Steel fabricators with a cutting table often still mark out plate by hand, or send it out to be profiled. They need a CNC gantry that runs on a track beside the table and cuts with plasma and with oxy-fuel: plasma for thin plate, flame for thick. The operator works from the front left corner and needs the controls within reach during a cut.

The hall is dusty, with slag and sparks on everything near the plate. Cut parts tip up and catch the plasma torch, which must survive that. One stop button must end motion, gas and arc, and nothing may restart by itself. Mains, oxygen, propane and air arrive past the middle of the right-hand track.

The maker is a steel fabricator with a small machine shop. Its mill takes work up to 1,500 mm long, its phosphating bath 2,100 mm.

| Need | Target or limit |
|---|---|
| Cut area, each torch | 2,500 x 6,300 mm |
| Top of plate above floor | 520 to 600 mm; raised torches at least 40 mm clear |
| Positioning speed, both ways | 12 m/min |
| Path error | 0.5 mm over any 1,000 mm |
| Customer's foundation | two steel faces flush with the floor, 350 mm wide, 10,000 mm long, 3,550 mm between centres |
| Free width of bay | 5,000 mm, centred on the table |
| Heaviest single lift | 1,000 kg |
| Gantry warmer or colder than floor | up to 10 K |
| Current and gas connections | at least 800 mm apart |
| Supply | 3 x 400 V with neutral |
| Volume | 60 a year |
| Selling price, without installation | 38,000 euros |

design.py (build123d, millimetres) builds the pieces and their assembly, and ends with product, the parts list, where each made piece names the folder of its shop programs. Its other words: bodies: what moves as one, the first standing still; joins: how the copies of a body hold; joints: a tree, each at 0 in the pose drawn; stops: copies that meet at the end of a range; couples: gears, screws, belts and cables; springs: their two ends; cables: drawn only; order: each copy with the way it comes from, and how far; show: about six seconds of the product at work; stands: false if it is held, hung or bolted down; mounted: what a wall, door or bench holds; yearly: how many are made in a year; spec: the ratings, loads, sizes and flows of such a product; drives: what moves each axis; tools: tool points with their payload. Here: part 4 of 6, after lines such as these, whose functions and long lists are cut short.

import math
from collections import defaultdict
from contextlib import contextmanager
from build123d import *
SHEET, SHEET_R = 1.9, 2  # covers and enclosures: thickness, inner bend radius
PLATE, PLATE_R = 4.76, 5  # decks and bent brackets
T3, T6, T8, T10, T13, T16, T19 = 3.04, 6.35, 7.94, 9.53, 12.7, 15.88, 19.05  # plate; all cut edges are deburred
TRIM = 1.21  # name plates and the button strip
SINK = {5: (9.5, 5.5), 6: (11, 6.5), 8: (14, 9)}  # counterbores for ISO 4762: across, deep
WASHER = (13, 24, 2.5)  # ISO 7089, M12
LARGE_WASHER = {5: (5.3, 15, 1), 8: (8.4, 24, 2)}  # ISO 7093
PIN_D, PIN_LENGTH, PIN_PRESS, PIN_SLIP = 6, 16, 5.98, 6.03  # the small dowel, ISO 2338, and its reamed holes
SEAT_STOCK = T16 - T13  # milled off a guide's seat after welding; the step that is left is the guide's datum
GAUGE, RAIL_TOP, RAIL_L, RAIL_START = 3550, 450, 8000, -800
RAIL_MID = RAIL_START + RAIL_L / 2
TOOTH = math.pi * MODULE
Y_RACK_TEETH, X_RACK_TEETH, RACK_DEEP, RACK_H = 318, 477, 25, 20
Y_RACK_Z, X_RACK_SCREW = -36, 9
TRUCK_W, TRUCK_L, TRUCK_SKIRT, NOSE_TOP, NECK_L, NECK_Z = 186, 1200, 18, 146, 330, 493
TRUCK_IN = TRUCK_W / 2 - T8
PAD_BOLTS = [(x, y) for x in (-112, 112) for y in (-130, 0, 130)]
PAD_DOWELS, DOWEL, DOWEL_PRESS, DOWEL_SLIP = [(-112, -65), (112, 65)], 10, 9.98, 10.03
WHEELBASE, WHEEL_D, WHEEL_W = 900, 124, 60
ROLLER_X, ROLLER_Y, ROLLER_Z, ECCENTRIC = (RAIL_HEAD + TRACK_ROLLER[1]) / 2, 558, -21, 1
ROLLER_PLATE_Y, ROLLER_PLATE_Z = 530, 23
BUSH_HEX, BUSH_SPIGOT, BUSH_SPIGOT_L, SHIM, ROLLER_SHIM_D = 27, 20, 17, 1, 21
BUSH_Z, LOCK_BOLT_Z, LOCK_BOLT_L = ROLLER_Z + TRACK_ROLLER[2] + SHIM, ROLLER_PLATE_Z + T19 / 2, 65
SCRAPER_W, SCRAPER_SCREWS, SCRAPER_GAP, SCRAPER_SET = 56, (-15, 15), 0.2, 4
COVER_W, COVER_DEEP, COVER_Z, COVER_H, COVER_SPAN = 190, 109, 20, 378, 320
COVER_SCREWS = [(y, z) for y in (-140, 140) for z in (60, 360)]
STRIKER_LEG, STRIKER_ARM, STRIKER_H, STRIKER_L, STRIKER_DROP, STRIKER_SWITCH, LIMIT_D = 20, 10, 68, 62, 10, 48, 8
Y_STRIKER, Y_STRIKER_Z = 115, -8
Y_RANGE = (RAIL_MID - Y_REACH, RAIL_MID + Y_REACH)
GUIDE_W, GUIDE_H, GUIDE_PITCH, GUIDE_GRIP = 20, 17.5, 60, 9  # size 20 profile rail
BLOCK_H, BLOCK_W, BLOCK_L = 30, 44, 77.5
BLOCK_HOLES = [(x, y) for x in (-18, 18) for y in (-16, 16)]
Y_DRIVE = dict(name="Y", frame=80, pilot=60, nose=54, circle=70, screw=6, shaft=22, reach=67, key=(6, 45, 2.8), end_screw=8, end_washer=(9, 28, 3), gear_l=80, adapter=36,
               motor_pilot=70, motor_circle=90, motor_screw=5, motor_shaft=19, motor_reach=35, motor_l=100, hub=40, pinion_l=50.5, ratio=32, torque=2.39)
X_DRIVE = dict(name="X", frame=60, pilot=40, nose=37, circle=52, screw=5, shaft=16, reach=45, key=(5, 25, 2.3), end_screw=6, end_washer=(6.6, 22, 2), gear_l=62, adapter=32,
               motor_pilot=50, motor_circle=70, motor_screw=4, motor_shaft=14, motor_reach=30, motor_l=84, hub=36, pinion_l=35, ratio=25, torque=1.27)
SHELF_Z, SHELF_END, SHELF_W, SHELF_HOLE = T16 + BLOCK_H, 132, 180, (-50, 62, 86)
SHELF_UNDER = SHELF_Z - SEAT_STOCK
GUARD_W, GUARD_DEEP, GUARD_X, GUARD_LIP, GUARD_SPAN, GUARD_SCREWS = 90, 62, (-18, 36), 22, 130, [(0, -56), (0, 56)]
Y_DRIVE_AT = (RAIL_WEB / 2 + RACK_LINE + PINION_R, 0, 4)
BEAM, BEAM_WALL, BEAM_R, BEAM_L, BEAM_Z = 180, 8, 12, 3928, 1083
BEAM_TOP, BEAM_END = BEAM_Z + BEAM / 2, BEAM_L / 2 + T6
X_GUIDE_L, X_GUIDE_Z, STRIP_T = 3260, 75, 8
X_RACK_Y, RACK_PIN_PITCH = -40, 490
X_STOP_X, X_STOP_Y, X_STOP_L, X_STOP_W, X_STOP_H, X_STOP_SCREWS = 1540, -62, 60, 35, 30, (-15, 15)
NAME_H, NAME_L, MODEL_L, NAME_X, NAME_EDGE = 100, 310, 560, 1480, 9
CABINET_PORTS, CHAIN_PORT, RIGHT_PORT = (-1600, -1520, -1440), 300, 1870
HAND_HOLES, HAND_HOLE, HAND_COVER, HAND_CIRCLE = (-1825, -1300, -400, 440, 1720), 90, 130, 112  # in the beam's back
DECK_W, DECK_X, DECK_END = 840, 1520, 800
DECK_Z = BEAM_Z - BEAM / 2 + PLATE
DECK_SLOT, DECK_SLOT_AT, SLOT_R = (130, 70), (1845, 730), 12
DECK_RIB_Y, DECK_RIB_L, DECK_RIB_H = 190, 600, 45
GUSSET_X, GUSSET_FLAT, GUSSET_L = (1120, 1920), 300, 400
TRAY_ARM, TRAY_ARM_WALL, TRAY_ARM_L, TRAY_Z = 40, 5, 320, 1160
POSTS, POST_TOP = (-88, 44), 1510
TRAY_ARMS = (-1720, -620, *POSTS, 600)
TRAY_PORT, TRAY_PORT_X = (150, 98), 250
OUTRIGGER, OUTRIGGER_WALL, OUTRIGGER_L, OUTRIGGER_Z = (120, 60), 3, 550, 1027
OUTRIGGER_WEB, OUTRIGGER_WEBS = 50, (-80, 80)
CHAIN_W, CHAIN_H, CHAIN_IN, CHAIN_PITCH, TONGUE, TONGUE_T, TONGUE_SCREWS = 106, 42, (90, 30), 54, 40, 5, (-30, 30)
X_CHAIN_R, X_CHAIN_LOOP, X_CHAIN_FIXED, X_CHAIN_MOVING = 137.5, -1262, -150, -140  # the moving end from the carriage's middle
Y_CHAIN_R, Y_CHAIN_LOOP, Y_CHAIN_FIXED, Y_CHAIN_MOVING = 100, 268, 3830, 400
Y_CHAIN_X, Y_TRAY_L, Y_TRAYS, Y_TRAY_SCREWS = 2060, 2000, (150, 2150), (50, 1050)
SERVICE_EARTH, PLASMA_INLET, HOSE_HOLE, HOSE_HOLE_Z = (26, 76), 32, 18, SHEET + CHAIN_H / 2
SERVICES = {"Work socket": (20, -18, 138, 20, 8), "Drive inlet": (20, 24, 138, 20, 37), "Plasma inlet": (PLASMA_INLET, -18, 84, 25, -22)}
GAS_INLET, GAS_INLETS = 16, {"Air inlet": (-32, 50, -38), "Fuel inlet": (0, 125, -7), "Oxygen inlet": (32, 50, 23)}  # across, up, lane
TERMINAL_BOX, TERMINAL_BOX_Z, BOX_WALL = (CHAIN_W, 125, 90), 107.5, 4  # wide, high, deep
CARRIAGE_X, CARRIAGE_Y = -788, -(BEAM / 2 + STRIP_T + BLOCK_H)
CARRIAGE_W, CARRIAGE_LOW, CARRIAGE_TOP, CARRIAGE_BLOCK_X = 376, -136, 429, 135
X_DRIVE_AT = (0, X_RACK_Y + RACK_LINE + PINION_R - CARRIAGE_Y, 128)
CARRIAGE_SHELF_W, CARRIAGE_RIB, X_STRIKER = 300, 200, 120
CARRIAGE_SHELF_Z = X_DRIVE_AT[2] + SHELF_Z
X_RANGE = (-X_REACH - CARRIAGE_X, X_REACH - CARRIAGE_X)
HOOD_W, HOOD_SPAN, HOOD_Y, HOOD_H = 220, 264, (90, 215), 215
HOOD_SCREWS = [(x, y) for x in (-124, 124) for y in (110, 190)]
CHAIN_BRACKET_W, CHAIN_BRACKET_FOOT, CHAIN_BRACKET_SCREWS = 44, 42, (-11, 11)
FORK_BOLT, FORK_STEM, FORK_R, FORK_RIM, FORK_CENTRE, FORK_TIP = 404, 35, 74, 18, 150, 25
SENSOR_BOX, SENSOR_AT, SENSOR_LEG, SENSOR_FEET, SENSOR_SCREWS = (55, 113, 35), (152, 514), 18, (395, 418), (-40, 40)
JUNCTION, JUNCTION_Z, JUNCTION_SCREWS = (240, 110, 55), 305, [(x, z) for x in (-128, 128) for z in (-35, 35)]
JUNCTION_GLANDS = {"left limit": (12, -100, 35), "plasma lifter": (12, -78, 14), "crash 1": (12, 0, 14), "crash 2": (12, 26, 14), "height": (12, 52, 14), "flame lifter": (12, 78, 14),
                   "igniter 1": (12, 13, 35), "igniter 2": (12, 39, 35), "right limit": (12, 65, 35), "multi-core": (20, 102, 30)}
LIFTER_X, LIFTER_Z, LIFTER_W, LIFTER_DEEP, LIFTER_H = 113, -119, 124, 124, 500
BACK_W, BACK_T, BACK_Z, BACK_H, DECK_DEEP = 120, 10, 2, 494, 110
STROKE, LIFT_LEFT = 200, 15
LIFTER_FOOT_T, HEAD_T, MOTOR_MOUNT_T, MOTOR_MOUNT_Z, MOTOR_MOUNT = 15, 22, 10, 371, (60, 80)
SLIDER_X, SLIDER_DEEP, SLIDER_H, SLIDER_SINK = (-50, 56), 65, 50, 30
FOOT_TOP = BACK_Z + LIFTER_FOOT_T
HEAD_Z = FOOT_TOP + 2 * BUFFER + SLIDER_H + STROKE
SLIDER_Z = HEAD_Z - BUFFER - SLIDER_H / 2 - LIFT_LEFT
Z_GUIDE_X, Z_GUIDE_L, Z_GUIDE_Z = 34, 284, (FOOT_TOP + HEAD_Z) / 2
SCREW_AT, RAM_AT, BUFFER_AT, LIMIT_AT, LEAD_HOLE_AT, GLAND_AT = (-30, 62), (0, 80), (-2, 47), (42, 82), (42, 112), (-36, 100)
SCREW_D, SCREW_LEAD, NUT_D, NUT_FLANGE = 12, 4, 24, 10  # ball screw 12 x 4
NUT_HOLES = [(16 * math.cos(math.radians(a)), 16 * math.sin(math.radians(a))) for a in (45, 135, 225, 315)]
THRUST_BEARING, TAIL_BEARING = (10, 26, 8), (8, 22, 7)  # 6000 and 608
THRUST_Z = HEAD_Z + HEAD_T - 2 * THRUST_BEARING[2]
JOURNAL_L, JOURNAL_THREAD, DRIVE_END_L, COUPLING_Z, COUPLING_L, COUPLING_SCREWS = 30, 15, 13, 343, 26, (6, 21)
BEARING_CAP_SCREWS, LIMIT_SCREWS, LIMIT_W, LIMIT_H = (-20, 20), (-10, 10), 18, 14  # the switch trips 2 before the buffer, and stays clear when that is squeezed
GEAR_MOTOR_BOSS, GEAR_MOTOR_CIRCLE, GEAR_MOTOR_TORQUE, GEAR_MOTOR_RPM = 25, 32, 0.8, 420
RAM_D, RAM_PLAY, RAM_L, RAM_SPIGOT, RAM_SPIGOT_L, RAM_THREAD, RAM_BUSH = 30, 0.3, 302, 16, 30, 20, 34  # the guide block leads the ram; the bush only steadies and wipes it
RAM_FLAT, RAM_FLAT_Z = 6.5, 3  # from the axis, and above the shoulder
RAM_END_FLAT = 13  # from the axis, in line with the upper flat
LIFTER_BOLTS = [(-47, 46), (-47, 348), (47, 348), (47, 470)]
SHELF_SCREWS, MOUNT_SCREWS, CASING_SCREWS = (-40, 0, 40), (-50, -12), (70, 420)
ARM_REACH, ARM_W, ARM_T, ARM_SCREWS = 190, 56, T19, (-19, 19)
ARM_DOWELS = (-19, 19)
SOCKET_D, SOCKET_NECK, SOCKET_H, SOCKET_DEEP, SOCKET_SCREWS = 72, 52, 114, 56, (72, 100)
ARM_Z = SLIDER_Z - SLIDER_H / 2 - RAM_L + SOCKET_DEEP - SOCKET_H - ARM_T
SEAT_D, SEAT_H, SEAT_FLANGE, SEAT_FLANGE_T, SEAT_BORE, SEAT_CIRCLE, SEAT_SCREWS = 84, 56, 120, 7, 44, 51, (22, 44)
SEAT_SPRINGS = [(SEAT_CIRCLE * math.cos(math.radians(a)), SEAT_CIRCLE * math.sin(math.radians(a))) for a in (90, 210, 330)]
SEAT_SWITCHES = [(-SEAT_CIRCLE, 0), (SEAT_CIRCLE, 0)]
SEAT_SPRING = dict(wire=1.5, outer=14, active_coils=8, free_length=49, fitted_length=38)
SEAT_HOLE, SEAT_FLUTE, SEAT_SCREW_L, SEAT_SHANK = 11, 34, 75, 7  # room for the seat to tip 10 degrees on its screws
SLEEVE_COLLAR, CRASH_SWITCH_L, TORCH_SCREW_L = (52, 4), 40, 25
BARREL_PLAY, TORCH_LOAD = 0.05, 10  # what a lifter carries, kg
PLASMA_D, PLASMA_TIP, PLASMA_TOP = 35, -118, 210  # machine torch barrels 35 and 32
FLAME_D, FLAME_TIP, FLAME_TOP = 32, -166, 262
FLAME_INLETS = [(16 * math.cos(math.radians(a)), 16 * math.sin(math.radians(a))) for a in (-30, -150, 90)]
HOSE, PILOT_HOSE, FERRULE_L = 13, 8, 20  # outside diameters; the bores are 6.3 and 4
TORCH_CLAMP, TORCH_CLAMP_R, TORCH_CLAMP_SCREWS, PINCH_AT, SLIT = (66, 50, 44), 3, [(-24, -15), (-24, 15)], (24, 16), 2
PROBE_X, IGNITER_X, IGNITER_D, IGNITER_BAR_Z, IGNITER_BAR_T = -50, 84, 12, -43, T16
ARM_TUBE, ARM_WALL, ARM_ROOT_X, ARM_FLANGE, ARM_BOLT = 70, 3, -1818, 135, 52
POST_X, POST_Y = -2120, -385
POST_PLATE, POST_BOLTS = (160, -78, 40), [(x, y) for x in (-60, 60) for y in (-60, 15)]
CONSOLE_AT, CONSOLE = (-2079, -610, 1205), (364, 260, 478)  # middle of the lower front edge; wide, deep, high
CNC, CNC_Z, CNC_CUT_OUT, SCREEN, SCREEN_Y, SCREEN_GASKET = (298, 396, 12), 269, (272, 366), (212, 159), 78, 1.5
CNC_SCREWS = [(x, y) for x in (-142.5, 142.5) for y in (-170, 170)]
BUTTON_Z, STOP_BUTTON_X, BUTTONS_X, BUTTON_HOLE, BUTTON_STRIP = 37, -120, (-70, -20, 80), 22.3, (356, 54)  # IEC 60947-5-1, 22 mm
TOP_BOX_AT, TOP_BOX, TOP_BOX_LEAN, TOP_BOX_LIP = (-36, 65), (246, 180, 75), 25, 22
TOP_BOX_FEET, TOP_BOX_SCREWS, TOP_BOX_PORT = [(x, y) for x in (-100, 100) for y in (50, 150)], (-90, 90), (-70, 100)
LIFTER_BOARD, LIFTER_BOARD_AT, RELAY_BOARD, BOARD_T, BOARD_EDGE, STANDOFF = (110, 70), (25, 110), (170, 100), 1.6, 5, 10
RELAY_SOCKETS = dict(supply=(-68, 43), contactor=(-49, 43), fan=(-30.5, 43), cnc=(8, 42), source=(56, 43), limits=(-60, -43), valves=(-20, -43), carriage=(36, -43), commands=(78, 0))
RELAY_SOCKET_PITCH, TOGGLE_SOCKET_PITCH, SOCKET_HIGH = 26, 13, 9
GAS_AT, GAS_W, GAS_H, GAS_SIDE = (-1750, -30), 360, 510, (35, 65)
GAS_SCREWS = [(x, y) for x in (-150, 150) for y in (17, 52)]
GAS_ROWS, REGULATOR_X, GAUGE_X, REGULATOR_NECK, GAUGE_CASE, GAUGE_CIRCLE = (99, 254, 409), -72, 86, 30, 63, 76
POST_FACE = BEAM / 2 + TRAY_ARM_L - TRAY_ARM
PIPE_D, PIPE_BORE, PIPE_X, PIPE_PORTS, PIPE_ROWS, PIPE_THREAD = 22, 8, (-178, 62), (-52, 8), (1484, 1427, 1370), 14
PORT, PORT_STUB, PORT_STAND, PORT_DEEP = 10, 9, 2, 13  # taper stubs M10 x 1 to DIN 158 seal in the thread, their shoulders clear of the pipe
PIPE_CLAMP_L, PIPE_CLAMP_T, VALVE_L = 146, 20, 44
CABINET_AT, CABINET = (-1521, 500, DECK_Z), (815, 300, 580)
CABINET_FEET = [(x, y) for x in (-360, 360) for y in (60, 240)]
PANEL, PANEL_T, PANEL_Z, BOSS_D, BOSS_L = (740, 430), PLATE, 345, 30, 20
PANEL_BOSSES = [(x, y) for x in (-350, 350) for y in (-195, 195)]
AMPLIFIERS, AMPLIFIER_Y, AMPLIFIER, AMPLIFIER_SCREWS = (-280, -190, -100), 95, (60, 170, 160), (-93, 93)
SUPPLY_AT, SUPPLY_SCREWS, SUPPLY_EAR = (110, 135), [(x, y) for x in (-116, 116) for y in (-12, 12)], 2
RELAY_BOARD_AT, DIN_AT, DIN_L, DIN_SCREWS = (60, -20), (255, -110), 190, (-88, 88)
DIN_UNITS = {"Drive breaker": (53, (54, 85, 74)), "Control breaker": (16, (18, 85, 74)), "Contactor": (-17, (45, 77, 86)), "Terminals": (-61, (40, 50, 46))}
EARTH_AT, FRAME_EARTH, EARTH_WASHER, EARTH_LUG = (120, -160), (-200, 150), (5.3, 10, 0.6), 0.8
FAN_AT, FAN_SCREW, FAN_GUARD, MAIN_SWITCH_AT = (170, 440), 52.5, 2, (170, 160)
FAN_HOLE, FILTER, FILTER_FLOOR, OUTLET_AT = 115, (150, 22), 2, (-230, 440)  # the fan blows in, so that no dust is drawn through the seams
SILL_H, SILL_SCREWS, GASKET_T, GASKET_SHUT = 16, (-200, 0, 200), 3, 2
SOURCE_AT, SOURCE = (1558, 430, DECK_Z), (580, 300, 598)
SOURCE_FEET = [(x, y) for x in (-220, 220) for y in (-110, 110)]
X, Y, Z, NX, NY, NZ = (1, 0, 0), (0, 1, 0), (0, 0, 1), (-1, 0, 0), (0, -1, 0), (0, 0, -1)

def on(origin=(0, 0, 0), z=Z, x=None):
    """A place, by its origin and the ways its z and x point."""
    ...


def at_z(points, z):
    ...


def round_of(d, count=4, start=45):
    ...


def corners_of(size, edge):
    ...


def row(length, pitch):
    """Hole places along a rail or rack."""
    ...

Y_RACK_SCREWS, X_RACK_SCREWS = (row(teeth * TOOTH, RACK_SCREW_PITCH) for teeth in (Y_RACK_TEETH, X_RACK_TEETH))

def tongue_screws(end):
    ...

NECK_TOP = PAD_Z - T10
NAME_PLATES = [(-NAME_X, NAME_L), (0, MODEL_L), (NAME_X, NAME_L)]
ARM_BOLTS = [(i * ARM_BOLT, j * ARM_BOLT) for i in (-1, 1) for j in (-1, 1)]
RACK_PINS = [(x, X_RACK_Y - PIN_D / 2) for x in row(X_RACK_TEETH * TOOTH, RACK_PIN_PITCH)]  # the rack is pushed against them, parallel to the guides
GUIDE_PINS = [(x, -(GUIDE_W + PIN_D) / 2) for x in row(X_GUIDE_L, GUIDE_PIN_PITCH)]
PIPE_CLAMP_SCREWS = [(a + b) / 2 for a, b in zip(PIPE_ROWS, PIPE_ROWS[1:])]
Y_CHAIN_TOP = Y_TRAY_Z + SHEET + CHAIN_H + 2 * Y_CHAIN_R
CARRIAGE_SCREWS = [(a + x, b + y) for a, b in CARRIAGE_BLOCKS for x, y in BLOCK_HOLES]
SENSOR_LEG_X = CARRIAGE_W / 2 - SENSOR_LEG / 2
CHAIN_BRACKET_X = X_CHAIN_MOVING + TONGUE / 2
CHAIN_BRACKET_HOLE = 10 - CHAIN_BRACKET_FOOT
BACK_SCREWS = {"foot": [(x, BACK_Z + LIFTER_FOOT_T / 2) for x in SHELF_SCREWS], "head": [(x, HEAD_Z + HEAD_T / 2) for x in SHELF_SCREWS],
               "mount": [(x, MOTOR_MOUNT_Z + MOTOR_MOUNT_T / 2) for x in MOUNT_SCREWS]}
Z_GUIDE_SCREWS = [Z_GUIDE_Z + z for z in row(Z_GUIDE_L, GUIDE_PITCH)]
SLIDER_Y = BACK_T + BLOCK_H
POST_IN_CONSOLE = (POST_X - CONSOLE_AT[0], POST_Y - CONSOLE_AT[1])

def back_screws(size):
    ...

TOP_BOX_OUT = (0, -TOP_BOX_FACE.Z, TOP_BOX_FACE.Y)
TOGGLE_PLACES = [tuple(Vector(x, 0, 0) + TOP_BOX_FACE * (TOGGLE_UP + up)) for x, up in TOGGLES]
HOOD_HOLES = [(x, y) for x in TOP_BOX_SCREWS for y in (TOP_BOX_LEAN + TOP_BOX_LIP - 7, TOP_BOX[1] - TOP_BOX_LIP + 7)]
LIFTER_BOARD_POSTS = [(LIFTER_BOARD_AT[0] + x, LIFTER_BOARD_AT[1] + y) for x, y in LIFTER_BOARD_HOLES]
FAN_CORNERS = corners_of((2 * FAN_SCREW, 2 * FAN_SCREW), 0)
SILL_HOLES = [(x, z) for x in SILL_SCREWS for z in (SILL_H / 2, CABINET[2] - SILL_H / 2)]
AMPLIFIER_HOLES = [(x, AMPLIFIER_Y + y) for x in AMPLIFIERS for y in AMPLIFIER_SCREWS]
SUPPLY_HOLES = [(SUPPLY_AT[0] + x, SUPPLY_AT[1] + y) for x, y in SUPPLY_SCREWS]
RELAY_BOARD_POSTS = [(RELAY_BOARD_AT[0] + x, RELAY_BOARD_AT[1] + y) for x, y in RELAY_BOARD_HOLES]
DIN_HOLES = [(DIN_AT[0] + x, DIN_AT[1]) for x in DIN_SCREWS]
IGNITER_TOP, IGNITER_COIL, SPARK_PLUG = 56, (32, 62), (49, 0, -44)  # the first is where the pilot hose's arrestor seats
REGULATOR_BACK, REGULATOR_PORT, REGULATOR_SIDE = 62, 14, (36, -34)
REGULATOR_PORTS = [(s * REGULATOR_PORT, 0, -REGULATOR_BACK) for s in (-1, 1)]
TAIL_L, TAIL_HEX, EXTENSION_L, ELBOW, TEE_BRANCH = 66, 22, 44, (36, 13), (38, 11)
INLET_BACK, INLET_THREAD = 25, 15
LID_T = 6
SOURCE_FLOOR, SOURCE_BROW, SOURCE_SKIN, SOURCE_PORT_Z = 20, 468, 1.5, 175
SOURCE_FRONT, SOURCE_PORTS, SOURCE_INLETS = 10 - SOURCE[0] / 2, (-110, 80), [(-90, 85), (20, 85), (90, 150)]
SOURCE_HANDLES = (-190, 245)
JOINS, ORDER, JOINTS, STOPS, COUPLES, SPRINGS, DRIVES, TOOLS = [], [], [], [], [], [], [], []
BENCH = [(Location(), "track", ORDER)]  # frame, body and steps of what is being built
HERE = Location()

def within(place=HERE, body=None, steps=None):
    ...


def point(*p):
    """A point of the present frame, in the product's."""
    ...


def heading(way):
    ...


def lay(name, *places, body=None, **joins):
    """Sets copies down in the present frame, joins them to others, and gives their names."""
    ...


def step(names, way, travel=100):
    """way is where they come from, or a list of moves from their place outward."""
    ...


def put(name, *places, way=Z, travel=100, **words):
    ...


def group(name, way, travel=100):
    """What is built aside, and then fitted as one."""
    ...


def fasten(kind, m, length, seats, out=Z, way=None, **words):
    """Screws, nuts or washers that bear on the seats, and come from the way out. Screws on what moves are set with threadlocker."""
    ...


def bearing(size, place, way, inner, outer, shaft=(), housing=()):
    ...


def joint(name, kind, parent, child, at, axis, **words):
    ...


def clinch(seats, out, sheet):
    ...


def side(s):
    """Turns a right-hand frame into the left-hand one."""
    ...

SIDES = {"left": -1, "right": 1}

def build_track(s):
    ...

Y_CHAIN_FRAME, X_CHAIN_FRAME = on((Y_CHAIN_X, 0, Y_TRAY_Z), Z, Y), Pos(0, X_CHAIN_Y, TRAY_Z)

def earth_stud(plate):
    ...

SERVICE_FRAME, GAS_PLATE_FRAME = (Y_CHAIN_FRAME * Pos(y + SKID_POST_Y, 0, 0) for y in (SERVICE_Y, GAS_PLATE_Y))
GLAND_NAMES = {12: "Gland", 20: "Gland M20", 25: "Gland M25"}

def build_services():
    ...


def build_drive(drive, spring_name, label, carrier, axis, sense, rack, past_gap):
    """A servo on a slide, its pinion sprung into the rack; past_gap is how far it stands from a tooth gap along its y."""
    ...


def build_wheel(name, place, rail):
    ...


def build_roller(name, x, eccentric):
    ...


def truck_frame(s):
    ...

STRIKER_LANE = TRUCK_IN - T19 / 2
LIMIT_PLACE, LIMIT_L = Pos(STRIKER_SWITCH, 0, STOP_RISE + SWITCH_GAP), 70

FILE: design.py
def build_truck(label, s, track):
    strikers = [on((STRIKER_LANE, k * Y_STRIKER, Y_STRIKER_Z), Z, (0, k, 0)) for k in (-1, 1)]
    with within(truck_frame(s), "gantry"), group("truck", Z, 200):
        walls = put("Truck inner side", on((-TRUCK_W / 2, 0, 0), X))
        noses = put("Truck nose", HERE, Rot(0, 0, 180), way=X, weld=walls)
        plates = [put("Roller plate", side(k) * Pos(0, 0, ROLLER_PLATE_Z), way=NZ, weld=walls + [nose])[0] for k, nose in zip((1, -1), noses)]
        shelf = put("Drive shelf", Pos(Y_DRIVE_AT) * Pos(0, 0, SHELF_Z), way=X, weld=walls)
        ribs = put("Drive rib", *[on((0, y, Y_DRIVE_AT[2] + SHELF_UNDER), NY) for y in (-SHELF_W / 2, SHELF_W / 2 + PLATE)], way=X, travel=300, weld=walls + shelf)
        outer = put("Truck outer side", on((TRUCK_IN, 0, 0), X), way=X, travel=150, weld=noses + plates + shelf + ribs)
        put("Striker", *strikers, way=NZ, weld=outer)
        flange = put("Truck flange", Pos(0, 0, NECK_TOP), weld=walls + outer + noses)
        put("Dowel", *[Pos(x, y, NECK_TOP) for x, y in PAD_DOWELS], press=flange)
        for k, place, stop, end in zip((-s, s), strikers[::s], track["stops"], Y_RANGE):
            with within(place):
                STOPS.append({"joint": "travel", "at": end, "between": put("Buffer", on(z=X), way=X) + [stop]})
                put("Limit switch", LIMIT_PLACE, way=[(0, 0, 60), (0, k * 60, 0), (0, 0, -200)])  # each side homes on its own switch, which squares the beam
        for k in (1, -1):
            end = "rear" if k * s > 0 else "front"
            with within(side(k)):
                put("Scraper", on((0, ROLLER_PLATE_Y, 0), NY), way=NZ)
                fasten("Bolt", 5, 12, [(x, ROLLER_PLATE_Y - T3, ROLLER_PLATE_Z + T19 / 2) for x in SCRAPER_SCREWS], NY)
                # The left rail guides. On the right both rollers are eccentric and are set 0.7 clear, so that the beam can grow; drawn touching
                for j, lane in ((-1, "inner"), (1, "outer")):
                    build_roller(f"{label} {end} {lane} roller", j * k * ROLLER_X, j < 0 or s > 0)
            if s < 0:  # locks the guiding eccentric
                fasten("Bolt", 8, LOCK_BOLT_L, [(-ROLLER_X - BUSH_SPIGOT / 2 - LOCK_BOLT_L, k * ROLLER_Y, LOCK_BOLT_Z)], NX)
            build_wheel(f"{label} {end} wheel", on((0, k * WHEELBASE / 2, WHEEL_D / 2), X), track["rail"])
        with within(Pos(Y_DRIVE_AT)):
            build_drive(Y_DRIVE, "Drive spring", label, "gantry", "travel", s, track["rack"], -s * RAIL_MID)


def close_truck(label, s):
    with within(truck_frame(s), "gantry"):
        fasten("Washer", 12, 0, at_z(PAD_BOLTS, NECK_TOP), NZ)
        fasten("Bolt", 12, 25, at_z(PAD_BOLTS, NECK_TOP - WASHER[2]), NZ)
        with within(Pos(Y_DRIVE_AT), f"{label} drive"):
            put("Pinion guard", on((GUARD_X[0], 0, 0), X, NY), way=[(0, 0, -7), (150, 0, 0)])
            fasten("Button screw", 4, 10, at_z(GUARD_SCREWS, -SHEET), NZ)
        put("Drive cover", on((TRUCK_W / 2, 0, COVER_Z), Z, NY), way=X, travel=COVER_DEEP)
        fasten("Button screw", 5, 10, [(TRUCK_W / 2 + SHEET, y, z) for y, z in COVER_SCREWS], X)


# ---------------------------------------------------------------- beam
def build_beam():
    h, low, arms_z = BEAM / 2, BEAM_Z - BEAM / 2, TRAY_Z - TRAY_ARM / 2
    with group("beam", Z):
        beam = put("Beam", Pos(0, 0, BEAM_Z))
        pads = put("Beam pad", *[Pos(s * GAUGE / 2, 0, low - T16) for s in (-1, 1)], way=NZ, weld=beam)
        caps = [put("Beam cap", on((s * BEAM_L / 2, 0, BEAM_Z), way), way=way, weld=beam) for s, way in ((-1, NX), (1, X))]
        for k in (-1, 1):
            with within(on((0, -h, BEAM_Z + k * X_GUIDE_Z), NY, (k, 0, 0))):
                put("Short dowel", *[Pos(x, y, 0) for x, y in GUIDE_PINS], press=put("Guide strip", weld=beam))
        for s, name, pad in zip((-1, 1), ("Cabinet deck", "Source deck"), pads):
            deck = put(name, Pos(s * DECK_X, 0, low), way=Y, weld=[pad])
            put("Deck gusset", *[on((s * x - T6 / 2, h, DECK_Z), X) for x in GUSSET_X], weld=beam + deck)
            put("Deck rib", *[on((s * x - T6 / 2, DECK_RIB_Y, low), X) for x in GUSSET_X], way=NZ, weld=deck)
        for x in TRAY_ARMS:
            arm = put("Tray arm", on((x, h, arms_z), Z, Y), way=Y, weld=beam)
            if x in POSTS:
                put("Manifold post", on((x, POST_FACE + TRAY_ARM / 2, TRAY_Z), NY, Z), weld=arm)
        outrigger = put("Outrigger", on((BEAM_END + OUTRIGGER[0] / 2, -h, OUTRIGGER_Z), Z, Y), way=X, weld=caps[1])
        put("Outrigger web", *[on((BEAM_END, y + T6 / 2, OUTRIGGER_Z + OUTRIGGER[1] / 2), NY) for y in OUTRIGGER_WEBS], weld=outrigger + caps[1])
        put("Chain hanger", on((Y_CHAIN_X, OUTRIGGER_L - h + T8, Y_CHAIN_TOP), Z, Y), way=Y, weld=outrigger)
        for way, mouths in ((NZ, [(s * GAUGE / 2, 0, low) for s in (-1, 1)]), (NY, [(ARM_ROOT_X, -h, BEAM_Z)]), (Y, [(x, h, BEAM_Z) for x in (*CABINET_PORTS, CHAIN_PORT, RIGHT_PORT)])):
            put("Beam grommet", *[on(p, way) for p in mouths], way=way, snap=beam)
        put("Deck trim", Pos(*DECK_SLOT_AT, DECK_Z), snap=deck)
        put("Small dowel", *[Pos(x, y, BEAM_TOP - PIN_LENGTH / 2) for x, y in RACK_PINS], press=beam)
        for x in HAND_HOLES:
            with within(on((x, h, BEAM_Z), Y)):
                put("Hand cover")
                fasten("Button screw", 5, 8, at_z(round_of(HAND_CIRCLE), SHEET))
    for label, s in SIDES.items():
        close_truck(label, s)
    for k in (-1, 1):
        with within(on((0, -h - STRIP_T, BEAM_Z + k * X_GUIDE_Z), NY)):
            middles = [CARRIAGE_X + s * CARRIAGE_BLOCK_X for s in (-1, 1)]
            with group("cross guide", Z):
                put("Cross guide")
                blocks = [put("Guide block", Pos(x, 0, 0), way=X, travel=X_GUIDE_L, body="carriage")[0] for x in middles]
            for covered in (False, True):
                fasten("Cap screw", 5, 16, [(x, 0, GUIDE_GRIP) for x in row(X_GUIDE_L, GUIDE_PITCH) if covered == any(abs(x - a) < BLOCK_L / 2 + 5 for a in middles)])
            BENCH[-1][2][-1]["aside"] = {block: heading((2 * GUIDE_PITCH, 0, 0)) for block in blocks}
    rack = put("X rack", Pos(0, X_RACK_Y, BEAM_TOP))
    fasten("Button screw", 6, 30, [(x, X_RACK_Y + X_RACK_SCREW, BEAM_TOP + RACK_H) for x in X_RACK_SCREWS])
    middles = [s * (X_STOP_X + X_STOP_L / 2) for s in (-1, 1)]
    stops = put("Beam stop", *[Pos(x, X_STOP_Y, BEAM_TOP) for x in middles])
    fasten("Cap screw", 8, 30, [(a + x, X_STOP_Y, BEAM_TOP + X_STOP_H - SINK[8][1]) for a in middles for x in X_STOP_SCREWS])
    for x, length in NAME_PLATES:
        with within(on((x, -h, BEAM_Z), NY)):
            put("Name plate" if length == NAME_L else "Model plate")
            fasten("Button screw", 4, 8, at_z(corners_of((length, NAME_H), NAME_EDGE), TRIM))
    with within(X_CHAIN_FRAME):
        put("Left tray")
        tray = put("Right tray")
        put("Tray trim", Pos(TRAY_PORT_X, 0, SHEET), snap=tray)
        fasten("Button screw", 5, 8, [(x, 0, SHEET) for x in TRAY_ARMS])
    return rack[0], stops


LONG_CHAIN = (Y_CHAIN_LOOP, Y_CHAIN_R, Y_CHAIN_FIXED, Y_CHAIN_MOVING)
CROSS_CHAIN = (X_CHAIN_LOOP, X_CHAIN_R, X_CHAIN_FIXED, CARRIAGE_X + X_CHAIN_MOVING)


# A drag chain is hinged links that roll as its end is towed. Each is drawn as one solid that stays with its fixed end
def lay_chain(name, frame, sizes, still, towing, bracket):
    """Gives the seats of the screws by which it is towed."""
    _, radius, fixed, moving = sizes
    top = SHEET + CHAIN_H + 2 * radius
    with within(frame, still):
        chain = lay(name, Pos(0, 0, SHEET + CHAIN_H / 2))
        step(chain + lay(f"{name} end", Pos(fixed, 0, SHEET)) + lay(f"{name} end", on((moving, 0, top), NZ), body=towing), Z)
        fasten("Button screw", 5, 8, at_z(tongue_screws(fixed), 0), NZ)
        return [point(*p) for p in at_z(tongue_screws(moving), top + bracket)]


# ---------------------------------------------------------------- carriage, lifters, torches
CARRIAGE = Pos(CARRIAGE_X, CARRIAGE_Y, BEAM_Z)
TORCH = Pos(RAM_AT[0], RAM_AT[1] + ARM_REACH, ARM_Z) * Rot(0, 0, 180)
X_STRIKERS = [on((s * X_STRIKER, X_STOP_Y - CARRIAGE_Y, CARRIAGE_SHELF_Z - SEAT_STOCK - STRIKER_H), Z, (s, 0, 0)) for s in (-1, 1)]


def lifter_frame(s):
    return CARRIAGE * Pos(s * LIFTER_X, -T13, LIFTER_Z) * Rot(0, 0, 180)


def build_carriage(rack, stops):
    drive, deck = on(X_DRIVE_AT, Z, Y), CARRIAGE_SHELF_Z + T13
    with within(CARRIAGE, "carriage"):
        with group("carriage", Z, 350):
            plate = put("Carriage plate", on(z=NY))
            shelf = put("Carriage shelf", drive * Pos(0, 0, SHELF_Z), way=Y, weld=plate)
            put("Carriage rib", *[on((x, SEAT_STOCK, deck), X) for x in (-CARRIAGE_SHELF_W / 2, CARRIAGE_SHELF_W / 2 - T6)], way=Y, weld=plate + shelf)
            put("Striker", *X_STRIKERS, way=NZ, weld=shelf)
            for place, stop, end in zip(X_STRIKERS, stops, X_RANGE):
                with within(place):
                    STOPS.append({"joint": "cross", "at": end, "between": put("Buffer", on(z=X), way=X) + [stop]})
                    put("Limit switch", LIMIT_PLACE)
            with within(drive):
                build_drive(X_DRIVE, "Cross spring", "cross", "carriage", "cross", -1, rack, X_RACK_TEETH * TOOTH / 2 - CARRIAGE_X)
            with within(on((0, SEAT_STOCK, JUNCTION_Z), Y, NX)):
                step(lay("Junction box") + lay("Junction box lid", Pos(0, 0, JUNCTION[2] - LID_T)), Y, 200)
                fasten("Cap screw", 4, 12, at_z(JUNCTION_SCREWS, 3))
                for m, x, out in JUNCTION_GLANDS.values():
                    put(GLAND_NAMES[m], on((-x, JUNCTION[1] / 2, out), Y), way=Y)
            put("Drive hood", on((0, HOOD_Y[0], deck)), travel=230)
            fasten("Button screw", 4, 8, at_z(HOOD_SCREWS, deck + SHEET))
            with within(on((CHAIN_BRACKET_X, X_DRIVE_AT[1] + SHELF_END, deck), Z, Y)):
                put("Chain bracket")
                fasten("Cap screw", 6, 16, [(CHAIN_BRACKET_HOLE, y, PLATE) for y in CHAIN_BRACKET_SCREWS])
        with within(on((0, -T13, 0), NY)):
            fasten("Cap screw", 5, 12, at_z(CARRIAGE_SCREWS, -SINK[5][1]))
            put("Hose fork", Pos(0, FORK_BOLT, 0))
            fasten("Bolt", 8, 16, [(0, FORK_BOLT, PLATE)])
            with group("height sensor", Z):
                put("Sensor bracket")
                step(lay("Height sensor", Pos(*SENSOR_AT, T6)) + lay("Height sensor cap", Pos(*SENSOR_AT, T6)), Z)
                fasten("Button screw", 4, 12, [(SENSOR_AT[0], SENSOR_AT[1] + y, 0) for y in SENSOR_SCREWS], NZ)
            fasten("Cap screw", 4, 12, [(SENSOR_LEG_X, y, T6) for y in SENSOR_FEET])


def lifter_end(z, way):
    """The buffer and the limit switch at one end of the stroke."""
    buffer = put("Buffer", on((*BUFFER_AT, z), way), way=way)
    with within(on((*LIMIT_AT, z), way)):
        put("Lifter switch")
        fasten("Cap screw", 3, 16, [(0, y, LIMIT_H - 4) for y in LIMIT_SCREWS])
    return buffer


def build_lifter(label):
    ram, spindle, top = f"{label} ram", f"{label} spindle", HEAD_Z + HEAD_T
    sunk = lambda screws: [(x, SINK[5][1], z) for x, z in screws]
    with group("lifter", Y):
        put("Lifter back")
        put("Lifter guide", on((Z_GUIDE_X, BACK_T, Z_GUIDE_Z), Y, Z), way=Y)
        fasten("Cap screw", 5, 16, [(Z_GUIDE_X, BACK_T + GUIDE_GRIP, z) for z in Z_GUIDE_SCREWS], Y)
        put("Guide block", on((Z_GUIDE_X, BACK_T, SLIDER_Z), Y, Z), travel=320, body=ram)
        with group("lifter foot", Y):
            foot = put("Lifter foot", Pos(0, 0, BACK_Z))
            put("Ram bush", Pos(*RAM_AT, FOOT_TOP), press=foot)
            lower = lifter_end(FOOT_TOP, Z)
        fasten("Cap screw", 5, 16, sunk(BACK_SCREWS["foot"]), NY)
        with group("spindle", [(0, 0, 12), (0, 150, 0)]):
            nut, screw = lay("Ball nut", Pos(*SCREW_AT, SLIDER_Z + SLIDER_H / 2), body=ram), lay("Ball screw", Pos(*SCREW_AT, THRUST_Z), body=spindle)
            step(nut + screw, Z)
            slider = put("Slider", Pos(0, 0, SLIDER_Z), way=NZ, travel=320, body=ram)
            fasten("Cap screw", 4, 20, [(SCREW_AT[0] + x, SCREW_AT[1] + y, SLIDER_Z + SLIDER_H / 2 + NUT_FLANGE) for x, y in NUT_HOLES], body=ram)
            bearing(608, Pos(*SCREW_AT, FOOT_TOP - TAIL_BEARING[2]), NZ, spindle, "carriage", shaft=screw)
            with group("lifter head", Z):
                put("Lifter head", Pos(0, 0, HEAD_Z))
                for k in range(2):
                    bearing(6000, Pos(*SCREW_AT, THRUST_Z + k * THRUST_BEARING[2]), Z, spindle, "carriage")
                put("Bearing cap", Pos(*SCREW_AT, top))
                fasten("Cap screw", 4, 12, [(SCREW_AT[0] + x, SCREW_AT[1], top + T3) for x in BEARING_CAP_SCREWS])
                upper = lifter_end(HEAD_Z, NZ)
            put("Spindle nut", Pos(*SCREW_AT, top), body=spindle)
        fasten("Cap screw", 5, 16, sunk(BACK_SCREWS["head"]), NY)
        with within(body=ram):
            fasten("Cap screw", 5, 40, [(Z_GUIDE_X + x, SLIDER_Y + SLIDER_DEEP - SLIDER_SINK, SLIDER_Z + z) for z, x in BLOCK_HOLES], Y)
            put("Ram", Pos(*RAM_AT, SLIDER_Z - SLIDER_H / 2 - RAM_L), way=NZ, travel=320)
            fasten("Cap screw", 8, 35, [(*RAM_AT, SLIDER_Z + SLIDER_H / 2)], way=[(0, 0, 120)])
            fasten("Set screw", 6, 20, [(RAM_AT[0], RAM_AT[1] + RAM_FLAT + 20, SLIDER_Z + (RAM_SPIGOT_L - SLIDER_H) / 2)], Y)
        put("Coupling", Pos(*SCREW_AT, COUPLING_Z), body=spindle)
        with group("lifter motor", Z):
            put("Motor mount", Pos(0, 0, MOTOR_MOUNT_Z))
            with within(Pos(*SCREW_AT, MOTOR_MOUNT_Z + MOTOR_MOUNT_T)):
                motor = lay("Lifter motor") + lay("Lifter motor shaft", body=spindle)
                step(motor + lay("Lifter gearbox"), Z)
                fasten("Cap screw", 4, 16, at_z(round_of(GEAR_MOTOR_CIRCLE), -MOTOR_MOUNT_T), NZ)
        fasten("Cap screw", 5, 16, sunk(BACK_SCREWS["mount"]), NY)
        fasten("Set screw", 4, 6, [(SCREW_AT[0], SCREW_AT[1] + 9, COUPLING_Z + z) for z in COUPLING_SCREWS], Y, body=spindle)
    fasten("Cap screw", 8, 20, [(x, BACK_T, z) for x, z in LIFTER_BOLTS], Y)
    with group("casing", Y, 150):
        put("Lifter casing")
        put("Gland", Pos(*GLAND_AT, LIFTER_H))
        put("Gland nut", on((*GLAND_AT, LIFTER_H - SHEET), NZ), way=NZ)
    joint(f"{label} lift", "slide", "carriage", ram, (*RAM_AT, SLIDER_Z), Z, range=[LIFT_LEFT - STROKE, LIFT_LEFT])
    joint(spindle, "hinge", "carriage", spindle, (*SCREW_AT, THRUST_Z), Z)
    STOPS.extend({"joint": f"{label} lift", "at": at, "between": slider + buffer} for at, buffer in ((LIFT_LEFT - STROKE, lower), (LIFT_LEFT, upper)))
    COUPLES.append({"follows": spindle, "drive": f"{label} lift", "ratio": -360 / SCREW_LEAD, "between": screw + nut, "unit": True})
    # the bridge brakes the motor when it stops; without current there is only the gear motor's own friction, estimated at 0.2 N m and still to be tested, against the ram's 0.11: a brake is missing
    force = round(0.9 * 2 * math.pi * GEAR_MOTOR_TORQUE / SCREW_LEAD * 1000, -1)
    DRIVES.append({"joint": f"{label} lift", "by": motor, "rated": force, "peak": 1.25 * force, "speed": GEAR_MOTOR_RPM * SCREW_LEAD / 60})


def build_plasma_head():
    flange, washer = ARM_T + SEAT_FLANGE_T, LARGE_WASHER[5][2]
    top = flange + washer + SEAT_SPRING["fitted_length"]
    arm = put("Plasma arm", way=NZ)
    put("Torch seat", Pos(0, 0, ARM_T))
    for name, z in (("Large washer M5", flange), ("Seat spring", flange + washer), ("Large washer M5", top)):
        put(name, *[Pos(x, y, z) for x, y in SEAT_SPRINGS])
    fasten("Cap screw", 5, SEAT_SCREW_L, at_z(SEAT_SPRINGS, top + washer))
    fasten("Nut", 5, 0, at_z(SEAT_SPRINGS, 0), NZ)
    put("Crash switch", *[Pos(x, y, ARM_T + 1) for x, y in SEAT_SWITCHES])
    put("Insulating sleeve", Pos(0, 0, ARM_T))
    torch = lay("Plasma torch")
    step(torch + lay("Plasma shield") + lay("Plasma nozzle"), Z, 250)
    put("Torch screw", *[on((0, -(PLASMA_D - BARREL_PLAY) / 2 - TORCH_SCREW_L, ARM_T + z), NY) for z in SEAT_SCREWS], way=NY, travel=35)
    TOOLS.append({"on": torch[0], "at": point(0, 0, PLASMA_TIP), "payload_kg": TORCH_LOAD})
    return arm


def build_flame_head():
    arm = put("Flame arm", way=NZ)
    clamp = put("Torch clamp", Pos(0, 0, ARM_T))
    fasten("Cap screw", 6, 30, at_z(TORCH_CLAMP_SCREWS, 0), NZ)
    torch = put("Flame torch", travel=250, clamp=clamp)
    put("Clamp knob", on((PINCH_AT[0], -TORCH_CLAMP[1] / 2, ARM_T + PINCH_AT[1]), NY), way=NY)
    put("Fuel arrestor", Pos(*FLAME_INLETS[0], FLAME_TOP))
    put("Flashback arrestor", *[Pos(x, y, FLAME_TOP) for x, y in FLAME_INLETS[1:]])
    put("Flame nozzle", way=NZ)
    put("Igniter bar", Pos(0, 0, IGNITER_BAR_Z), way=NZ, travel=160)
    step(lay("Igniter valve", Pos(IGNITER_X, 0, 0)) + lay("Igniter coil", Pos(IGNITER_X, 0, 0)), Z)
    put("Igniter head", Pos(IGNITER_X, 0, 0), way=NZ)
    put("Pilot arrestor", Pos(IGNITER_X, 0, IGNITER_TOP))
    z = IGNITER_BAR_Z + IGNITER_BAR_T / 2
    fasten("Set screw", 5, 8, [(-(FLAME_D - BARREL_PLAY) / 2 - 8, 0, z)], NX)
    fasten("Set screw", 5, 8, [(IGNITER_X + (IGNITER_D - BARREL_PLAY) / 2 + 8, 0, z)], X)
    put("Probe head", Pos(PROBE_X, 0, 0))
    put("Probe ring", Pos(PROBE_X, 0, 0), way=NZ, travel=240)
    TOOLS.append({"on": torch[0], "at": point(0, 0, FLAME_TIP), "payload_kg": TORCH_LOAD})
    return arm


def build_station(label, s, build_head):
    with within(lifter_frame(s), "carriage"):
        build_lifter(label)
        for k, way in ((-1, NX), (1, X)):
            fasten("Button screw", 4, 8, [(k * LIFTER_W / 2, BACK_T / 2, z) for z in CASING_SCREWS], way)
        with within(body=f"{label} ram"):
            with group("torch head", NZ):
                with within(TORCH):
                    arm = build_head()
                put("Small dowel", *[Pos(RAM_AT[0], RAM_AT[1] + y, ARM_Z + ARM_T - PIN_LENGTH / 2) for y in ARM_DOWELS], press=arm)
                put("Ram socket", Pos(*RAM_AT, ARM_Z + ARM_T))
                fasten("Cap screw", 6, 30, [(RAM_AT[0] + x, RAM_AT[1], ARM_Z) for x in ARM_SCREWS], NZ)
            fasten("Cap screw", 8, 90, [(*RAM_AT, ARM_Z)], NZ)
            fasten("Set screw", 8, 20, [(RAM_AT[0], RAM_AT[1] + RAM_END_FLAT + 20, ARM_Z + ARM_T + z) for z in SOCKET_SCREWS], Y)


# ---------------------------------------------------------------- console, gas gear, cabinet, plasma source
def weld_enclosure(name, size):
    shell = put(f"{name} shell")
    clinch([(x, size[1] - SHEET, z) for x, z in back_screws(size)], NY, shell)
    floor = put(f"{name} floor", way=NZ, weld=shell)
    roof = put(f"{name} roof", Pos(0, 0, size[2] - SHEET), weld=shell)
    return shell, floor, roof


def close_console():
    with within(on((0, CONSOLE[1], 0), Y, NX)):
        put("Console back")
        fasten("Button screw", 4, 8, at_z(back_screws(CONSOLE), SHEET))


def fit_filter():
    """On a wall's outside, z = 0; the screws go on into the fan, or into nuts."""
    frame = put("Filter frame")
    fasten("Button screw", 4, 12, at_z(FAN_CORNERS, FILTER_FLOOR))
    put("Filter mat")
    put("Filter louvre", snap=frame)


def close_cabinet():
    with within(on((0, CABINET[1] + GASKET_SHUT, 0), Y, NX)):
        with group("cabinet back", Z):
            put("Cabinet gasket", Pos(0, 0, -GASKET_T), way=NZ, glue=put("Cabinet back"))
            with within(Pos(*OUTLET_AT, SHEET)):
                fit_filter()
                fasten("Nut", 4, 0, at_z(FAN_CORNERS, -SHEET), NZ)
        fasten("Button screw", 4, 10, at_z(back_screws(CABINET) + SILL_HOLES, SHEET))


def mount_board(name, at, posts, sheet):
    put("Standoff", *[Pos(x, y, 0) for x, y in posts], way=NZ, press=sheet)
    put(name, Pos(*at, STANDOFF))
    fasten("Button screw", 3, 6, at_z(posts, STANDOFF + BOARD_T))


SWITCH_BOX = Pos(CONSOLE_AT) * Pos(*TOP_BOX_AT, CONSOLE[2])


def build_console():
    with group("console arm", NY):
        flange = put("Arm flange", on((ARM_ROOT_X, -BEAM / 2, BEAM_Z), NY))
        root = put("Arm root", on((ARM_ROOT_X, -BEAM / 2 - T10, BEAM_Z), Z, NY), way=NY, weld=flange)
        reach = put("Arm reach", on((ARM_ROOT_X, POST_Y, BEAM_Z), Z, NX), way=NX, weld=root)
        post = put("Arm post", on((POST_X, POST_Y, BEAM_Z), X, Z), weld=reach)
        put("Post plate", Pos(POST_X, POST_Y, CONSOLE_AT[2] - T10), weld=post)
    fasten("Bolt", 8, 20, [(ARM_ROOT_X + x, -BEAM / 2 - T10, BEAM_Z + z) for x, z in ARM_BOLTS], NY)
    with within(Pos(CONSOLE_AT)):
        with group("console", Z):
            _, floor, roof = weld_enclosure("Console", CONSOLE)
            clinch([(TOP_BOX_AT[0] + x, TOP_BOX_AT[1] + y, CONSOLE[2] - SHEET) for x, y in TOP_BOX_FEET], NZ, roof)
            put("Beam grommet", on((*POST_IN_CONSOLE, 0), NZ), way=NZ, snap=floor)
            with within(on((0, 0, CNC_Z), NY)):
                step(lay("CNC case") + lay("CNC gasket") + lay("CNC screen") + lay("CNC keys") + lay("CNC board"), Z)
                fasten("Cap screw", 4, 8, at_z(CNC_SCREWS, -SHEET), NZ)
            put("Button strip", on((0, 0, BUTTON_Z), NY), way=NY)
            for x in (STOP_BUTTON_X, *BUTTONS_X):
                kind, place = "Stop button" if x == STOP_BUTTON_X else "Push button", on((x, -TRIM, BUTTON_Z), NY)
                step(lay(f"{kind} barrel", place) + lay(f"{kind} head", place), NY)
                put("Contact block", place, way=Y, travel=300)
        fasten("Bolt", 8, 20, [(POST_IN_CONSOLE[0] + x, POST_IN_CONSOLE[1] + y, -T10) for x, y in POST_BOLTS], NZ)
        close_console()
    with within(SWITCH_BOX):
        with group("switch box", Z):
            sheet, places = put("Switch box"), [on(p, TOP_BOX_OUT) for p in TOGGLE_PLACES]
            clinch(at_z(HOOD_HOLES, TOP_BOX[2] - 2 * SHEET), NZ, sheet)
            put("Cabinet grommet", on((*TOP_BOX_PORT, 0), NZ), way=NZ, snap=sheet)
            put("Toggle switch", *places, way=[tuple(Vector(TOP_BOX_OUT) * -20), (0, 40, 0), (0, 0, 100)])
            put("Toggle boot", *places, way=TOP_BOX_OUT)
            mount_board("Lifter board", LIFTER_BOARD_AT, LIFTER_BOARD_POSTS, sheet)
        fasten("Cap screw", 4, 8, at_z(TOP_BOX_FEET, SHEET))
        put("Switch box hood")
        fasten("Button screw", 4, 8, at_z(HOOD_HOLES, TOP_BOX[2]))


GAS_PANEL = Pos(*GAS_AT, BEAM_TOP)
PIPE_Y = POST_FACE - PIPE_D / 2
VALVES = [on((PIPE_X[0], PIPE_Y, z), NX, coil) for z, coil in zip(PIPE_ROWS, (Z, NY, NY))]  # fuel, preheat oxygen, cutting oxygen
VENT_VALVE = on((PIPE_X[1] + EXTENSION_L + VALVE_L, PIPE_Y, PIPE_ROWS[2]), NX, Z)  # lets the cutting oxygen go when a cut ends; its inlet faces the pipe
PORT_OUT = PIPE_D / 2 + PORT_STAND
ELBOWS = ([on((x, PIPE_Y - PORT_OUT, PIPE_ROWS[0]), NY, NZ) for x in PIPE_PORTS]  # the second feeds the igniter
          + [on((x, PIPE_Y + PORT_OUT, z), Y, NZ) for x, z in zip(PIPE_PORTS, PIPE_ROWS[1:])])


# through the manifold, from the regulator's hose to the torch's
FLOWS = [{"of": gas, "bar": bar, "bore": 4, "in": list((valve * Pos(0, 0, VALVE_L + TAIL_L - 2)).position), "out": list((elbow * Pos(ELBOW[0] - 2, 0, ELBOW[1])).position)}
         for (gas, bar), elbow, valve in zip((("propane", 1), ("oxygen", 4), ("oxygen", 8)), (ELBOWS[0], *ELBOWS[2:]), VALVES)]


def fit_valve(place, way=Z):
    with within(place):
        step(lay("Gas valve") + lay("Valve coil"), way)

def build_gas_gear():
    with within(GAS_PANEL):
        with group("gas panel", Z):
            put("Gas panel foot", way=NZ, weld=put("Gas panel"))
        fasten("Cap screw", 6, 16, at_z(GAS_SCREWS, T8))
        for k, z in enumerate(GAS_ROWS):  # cutting oxygen, preheat oxygen, fuel
            kind, meter = ("Fuel regulator", "Fuel gauge") if k == 2 else ("Regulator", "Gauge")
            with within(on((REGULATOR_X, 0, z), NY)):
                regulator = put(kind, way=NZ)
                put("Regulator nut")
                put("Regulator knob", press=regulator)  # turns with the regulator's own spindle
                put("Hose tail" if k else "Hose tee", on(REGULATOR_PORTS[0], NZ, Y), way=NZ)  # the tee passes unregulated oxygen on to the preheat row
                put("Hose tail", on(REGULATOR_PORTS[1], NZ, Y), way=NZ)
            with within(on((GAUGE_X, 0, z), NY)):
                gauge = lay(meter)
                dial = lay(f"{meter} dial", glue=gauge)
                step(gauge + dial + lay(f"{meter} needle", press=dial), Z)  # sold as one; the needle sits on its movement
                fasten("Button screw", 4, 8, at_z(round_of(GAUGE_CIRCLE, 3, 90), 2))
                fasten("Nut", 4, 0, at_z(round_of(GAUGE_CIRCLE, 3, 90), -SHEET), NZ)
    # Gas threads are degreased and set with a sealant approved for oxygen; the elbows' taper threads tighten at any angle
    for z, way, valve in zip(PIPE_ROWS, (NY, Y, Y), VALVES):
        with group("manifold row", NY):
            put("Manifold pipe", on((0, PIPE_Y, z), way, X))
            for elbow in ELBOWS:
                if abs(elbow.position.Z - z) < 1:
                    put("Igniter elbow" if elbow is ELBOWS[1] else "Hose elbow", elbow, way=way)
            if z != PIPE_ROWS[0]:
                put("Port plug", on((PIPE_PORTS[z == PIPE_ROWS[1]], PIPE_Y + PORT_OUT, z), Y), way=Y)
            fit_valve(valve)
            put("Hose tail", valve * Pos(0, 0, VALVE_L), way=NX)
            if z == PIPE_ROWS[2]:
                put("Pipe extension", on((PIPE_X[1], PIPE_Y, z), X), way=X)
                fit_valve(VENT_VALVE, NZ)
                put("Vent cap", VENT_VALVE * on(z=NZ), way=X)
            else:
                put("End plug", on((PIPE_X[1], PIPE_Y, z), X), way=X)
    put("Pipe clamp", *[on((x - T19 / 2, PIPE_Y, PIPE_ROWS[1]), X, Z) for x in POSTS], way=NY)
    fasten("Cap screw", 5, 40, [(x, PIPE_Y - 2 - PIPE_CLAMP_T, z) for x in POSTS for z in PIPE_CLAMP_SCREWS], NY)


PANEL_FRAME = Pos(CABINET_AT) * on((0, SHEET + BOSS_L, PANEL_Z), Y, NX)


def build_cabinet():
    wall = -CABINET[0] / 2
    with group("cabinet", Z):
        with within(Pos(CABINET_AT)):
            shell, *ends = weld_enclosure("Cabinet", CABINET)
            for z, end in zip((SILL_H / 2, CABINET[2] - SILL_H / 2), ends):
                with within(on((0, CABINET[1], z), NY)), group("sill", NZ):
                    clinch([(x, 0, SHEET) for x in SILL_SCREWS], Z, put("Cabinet sill", weld=end))
        with within(PANEL_FRAME):
            put("Panel boss", *[Pos(x, y, -BOSS_L) for x, y in PANEL_BOSSES], travel=320, weld=shell)
            with group("mounting panel", Z, 320):
                mount_board("Relay board", RELAY_BOARD_AT, RELAY_BOARD_POSTS, put("Mounting panel"))
                put("Servo amplifier", *[Pos(x, AMPLIFIER_Y, PANEL_T) for x in AMPLIFIERS])
                fasten("Cap screw", 4, 8, at_z(AMPLIFIER_HOLES, PANEL_T + 3))
                put("Power supply", Pos(*SUPPLY_AT, PANEL_T))
                fasten("Cap screw", 4, 8, at_z(SUPPLY_HOLES, PANEL_T + SUPPLY_EAR))
                with within(Pos(*EARTH_AT)):
                    earth_stud(PANEL_T)
                rail = put("DIN rail", Pos(*DIN_AT, PANEL_T))
                fasten("Button screw", 4, 6, at_z(DIN_HOLES, PANEL_T + 1))
                for name, (x, _) in DIN_UNITS.items():
                    put(name, Pos(DIN_AT[0] + x, DIN_AT[1], PANEL_T), snap=rail)
            fasten("Cap screw", 6, 16, at_z(PANEL_BOSSES, PANEL_T))
        with within(Pos(CABINET_AT)):
            inside = [(70, 0, 0), (0, 300, 0)]
            with group("fan", inside), within(on((wall + SHEET, *FAN_AT), X)):
                put("Fan")
                put("Fan guard", Pos(0, 0, 25))
                fasten("Button screw", 4, 10, at_z(FAN_CORNERS, 25 + FAN_GUARD))
            with within(on((wall, *FAN_AT), NX)):
                fit_filter()
            put("Main switch knob", on((wall, *MAIN_SWITCH_AT), NX), way=NX)
            put("Main switch", on((wall, *MAIN_SWITCH_AT), NX), way=inside)
            put("Cable entry", *[on((x - CABINET_AT[0], 0, BEAM_Z - DECK_Z), NY) for x in CABINET_PORTS], way=NY, snap=shell)
    with within(Pos(CABINET_AT)):
        fasten("Bolt", 8, 20, at_z(CABINET_FEET, SHEET))
        fasten("Lock nut", 8, 0, at_z(CABINET_FEET, -PLATE), NZ)
        with within(on((*FRAME_EARTH, -PLATE), Z, NY)):  # through deck and floor, on bare metal: earths gantry and cabinet
            earth_stud(PLATE + SHEET)
        close_cabinet()


def build_source():
    with within(Pos(SOURCE_AT)):
        parts = [lay(f"Source {name}")[0] for name in ("chassis", "cover", "front", "heat sink", "coils", "board")]
        step(parts + lay("Source handle", *[Pos(x, 0, SOURCE[2]) for x in SOURCE_HANDLES]), Z)
        fasten("Bolt", 8, 16, at_z(SOURCE_FEET, -PLATE), NZ)


TRACKS = {label: build_track(s) for label, s in SIDES.items()}
build_services()
joint("travel", "slide", "track", "gantry", (0, 0, RAIL_TOP), Y, range=list(Y_RANGE), lifts_off=True)  # its weight keeps the gantry on the rails
joint("cross", "slide", "gantry", "carriage", (CARRIAGE_X, CARRIAGE_Y, BEAM_Z), X, range=list(X_RANGE))
for label, s in SIDES.items():
    build_truck(label, s, TRACKS[label])
with within(body="gantry"):
    towed = lay_chain("Long chain", Y_CHAIN_FRAME, LONG_CHAIN, "track", "gantry", T8)
    rack, stops = build_beam()
    fasten("Button screw", 5, 14, towed)
    towed = lay_chain("Cross chain", X_CHAIN_FRAME, CROSS_CHAIN, "gantry", "carriage", PLATE)
    build_carriage(rack, stops)
    fasten("Button screw", 5, 10, towed, body="carriage")
    build_station("plasma", -1, build_plasma_head)
    build_station("flame", 1, build_flame_head)
    build_console()
    build_gas_gear()
    build_cabinet()
    build_source()

# ================================================================ cables and hoses
# Each hose is drawn to the mouth of its ferrule, and everything is tied down at both ends of each chain; ties and plugs are left out
CABLES = []
LEAD, ORANGE, BLUE, WHITE, THIN_RED = "black rubber", "#d8743c rubber", "#2c4a86 rubber", "#d8d8d4 plastic", "#a02430 rubber"
EARTH = "#9ab838 plastic"
FREE = 400  # bend radius of what hangs free


def leg(body, *points, r=None):
    """Corners of a cable's way; they are rounded to five diameters unless r says otherwise."""
    return [(body, Vector(p), r) for p in points]


def cable(d, finish, *legs):
    corners = sum(legs, [])
    spans = [b[1] - a[1] for a, b in zip(corners, corners[1:])]
    ways = [span.normalized() for span in spans]
    wants = [0] + [(r or 5 * d) * math.tan(math.radians(a.get_angle(b)) / 2) for (_, _, r), a, b in zip(corners[1:], ways, ways[1:])] + [0]
    shares = [min(1, span.length / max(a + b, 0.001)) for span, a, b in zip(spans, wants, wants[1:])]
    stops = [(corners[0][0], corners[0][1], ways[0])]
    for k, (body, at, _) in enumerate(corners[1:-1], 1):
        cut = wants[k] * min(shares[k - 1], shares[k])
        stops += [(body, at - ways[k - 1] * cut, ways[k - 1]), (body, at + ways[k] * cut, ways[k])]
    stops.append((corners[-1][0], corners[-1][1], ways[-1]))
    kept = [stop for stop, after in zip(stops, stops[1:]) if (after[1] - stop[1]).length > 0.5] + stops[-1:]
    CABLES.append({"d": d, "finish": finish, "through": [[body, [round(v, 2) for v in at], [round(v, 4) for v in way]] for body, at, way in kept]})


def placed(frame, *points):
    return [(frame * Pos(p)).position for p in points]


def in_chain(frame, sizes, still, towing, across, inward=0):
    """From the fixed end round the loop to the towed end."""
    loop, radius, fixed, moving = sizes
    r, z = radius - inward, SHEET + CHAIN_H / 2 + inward
    first, low, high, last = placed(frame, (fixed + TONGUE + 10, across, z), (loop - r, across, z), (loop - r, across, z + 2 * r), (moving + TONGUE + 25, across, z + 2 * r))
    return leg(still, first) + leg(still, low, r=r) + leg(towing, high, r=r) + leg(towing, last)


def in_cross_chain(across, inward=0):
    return in_chain(X_CHAIN_FRAME, CROSS_CHAIN, "gantry", "carriage", across, inward)


def lane_of(name):
    return (SERVICES | GAS_INLETS)[name][-1]


def from_inlet(name):
    """From a socket through its gland, or from a coupling through the first post; then through the long chain and up through the deck."""
    across = lane_of(name)
    if name in SERVICES:
        _, y, z, _, _ = SERVICES[name]
        start = placed(SERVICE_FRAME, (T8 - INLET_BACK, y, z), (-TERMINAL_BOX[2] - 75, y, z))
    else:
        y, z, _ = GAS_INLETS[name]
        start = placed(GAS_PLATE_FRAME, (T8 - INLET_THREAD - FERRULE_L, y, z), (-120, y, z), (-420, across, HOSE_HOLE_Z))
    return (leg("track", *start, *placed(Y_CHAIN_FRAME, (Y_CHAIN_FIXED + 110, across, HOSE_HOLE_Z)))
            + in_chain(Y_CHAIN_FRAME, LONG_CHAIN, "track", "gantry", across)[1:]
            + leg("gantry", (Y_CHAIN_X - across, 620, Y_CHAIN_TOP - CHAIN_H / 2), at_slot(name, 860), r=120))


def at_slot(name, z):
    return (DECK_SLOT_AT[0] - 1.4 * lane_of(name), DECK_SLOT_AT[1], z)


def on_panel(x, y, z):
    return placed(PANEL_FRAME, (x, y, z))[0]


def from_cabinet(terminal, port, x, z, y, back=750):
    """From a terminal on the panel, out of the cabinet, and into the beam as far as the lane y."""
    x, z = CABINET_PORTS[port] + x, BEAM_Z + z
    return leg("gantry", terminal, (terminal.X, back, terminal.Z), (x, back, z), (x, y, z))


def amplifier(k, socket):
    x, y, z = {"motor": (-17, -55, 12), "mains": (-17, 15, 12), "encoder": (10, -10, 8), "command": (10, 20, 8)}[socket]
    return on_panel(AMPLIFIERS[k] + x, AMPLIFIER_Y + y, PANEL_T + AMPLIFIER[2] + z)


def relay_socket(name, along=0):
    x, y = RELAY_SOCKETS[name]
    return on_panel(RELAY_BOARD_AT[0] + x + (along if y else 0), RELAY_BOARD_AT[1] + y + (0 if y else along), STANDOFF + BOARD_T + SOCKET_HIGH)


def din_terminal(name, end, along=0):
    x, (_, height, deep) = DIN_UNITS[name]
    return on_panel(DIN_AT[0] + x + along, DIN_AT[1] + end * (height / 2 - 2), PANEL_T + 0.65 * deep)


def link(d, a, b, back, finish=LEAD):
    """A wire between two terminals that face the cabinet's back."""
    cable(d, finish, leg("gantry", a, (a.X, back, a.Z), (b.X, back, b.Z), b))


def source_port(k, out=0):
    return placed(Pos(SOURCE_AT), (SOURCE_FRONT - 24 - out, SOURCE_PORTS[k], SOURCE_PORT_Z))[0]


def source_inlet(k, out=0):
    return placed(Pos(SOURCE_AT), (SOURCE[0] / 2 + 10 + out, *SOURCE_INLETS[k]))[0]


def regulator_port(k, s, y):
    return (GAS_AT[0] + REGULATOR_X + s * REGULATOR_PORT, y or GAS_AT[1] + REGULATOR_BACK + TAIL_L, BEAM_TOP + GAS_ROWS[k])


def to_regulator(k, s, lane):
    top = regulator_port(k, s, lane)
    return leg("gantry", (top[0], lane, TRAY_Z + HOSE / 2), top, regulator_port(k, s, None), r=48)


def at_torch(s, *points):
    return placed(lifter_frame(s) * TORCH, *points)


def at_box(name, up):
    """Over one of the junction box's glands."""
    _, x, out = JUNCTION_GLANDS[name]
    return placed(CARRIAGE, (x, SEAT_STOCK + out, JUNCTION_Z + JUNCTION[1] / 2 + up))[0]
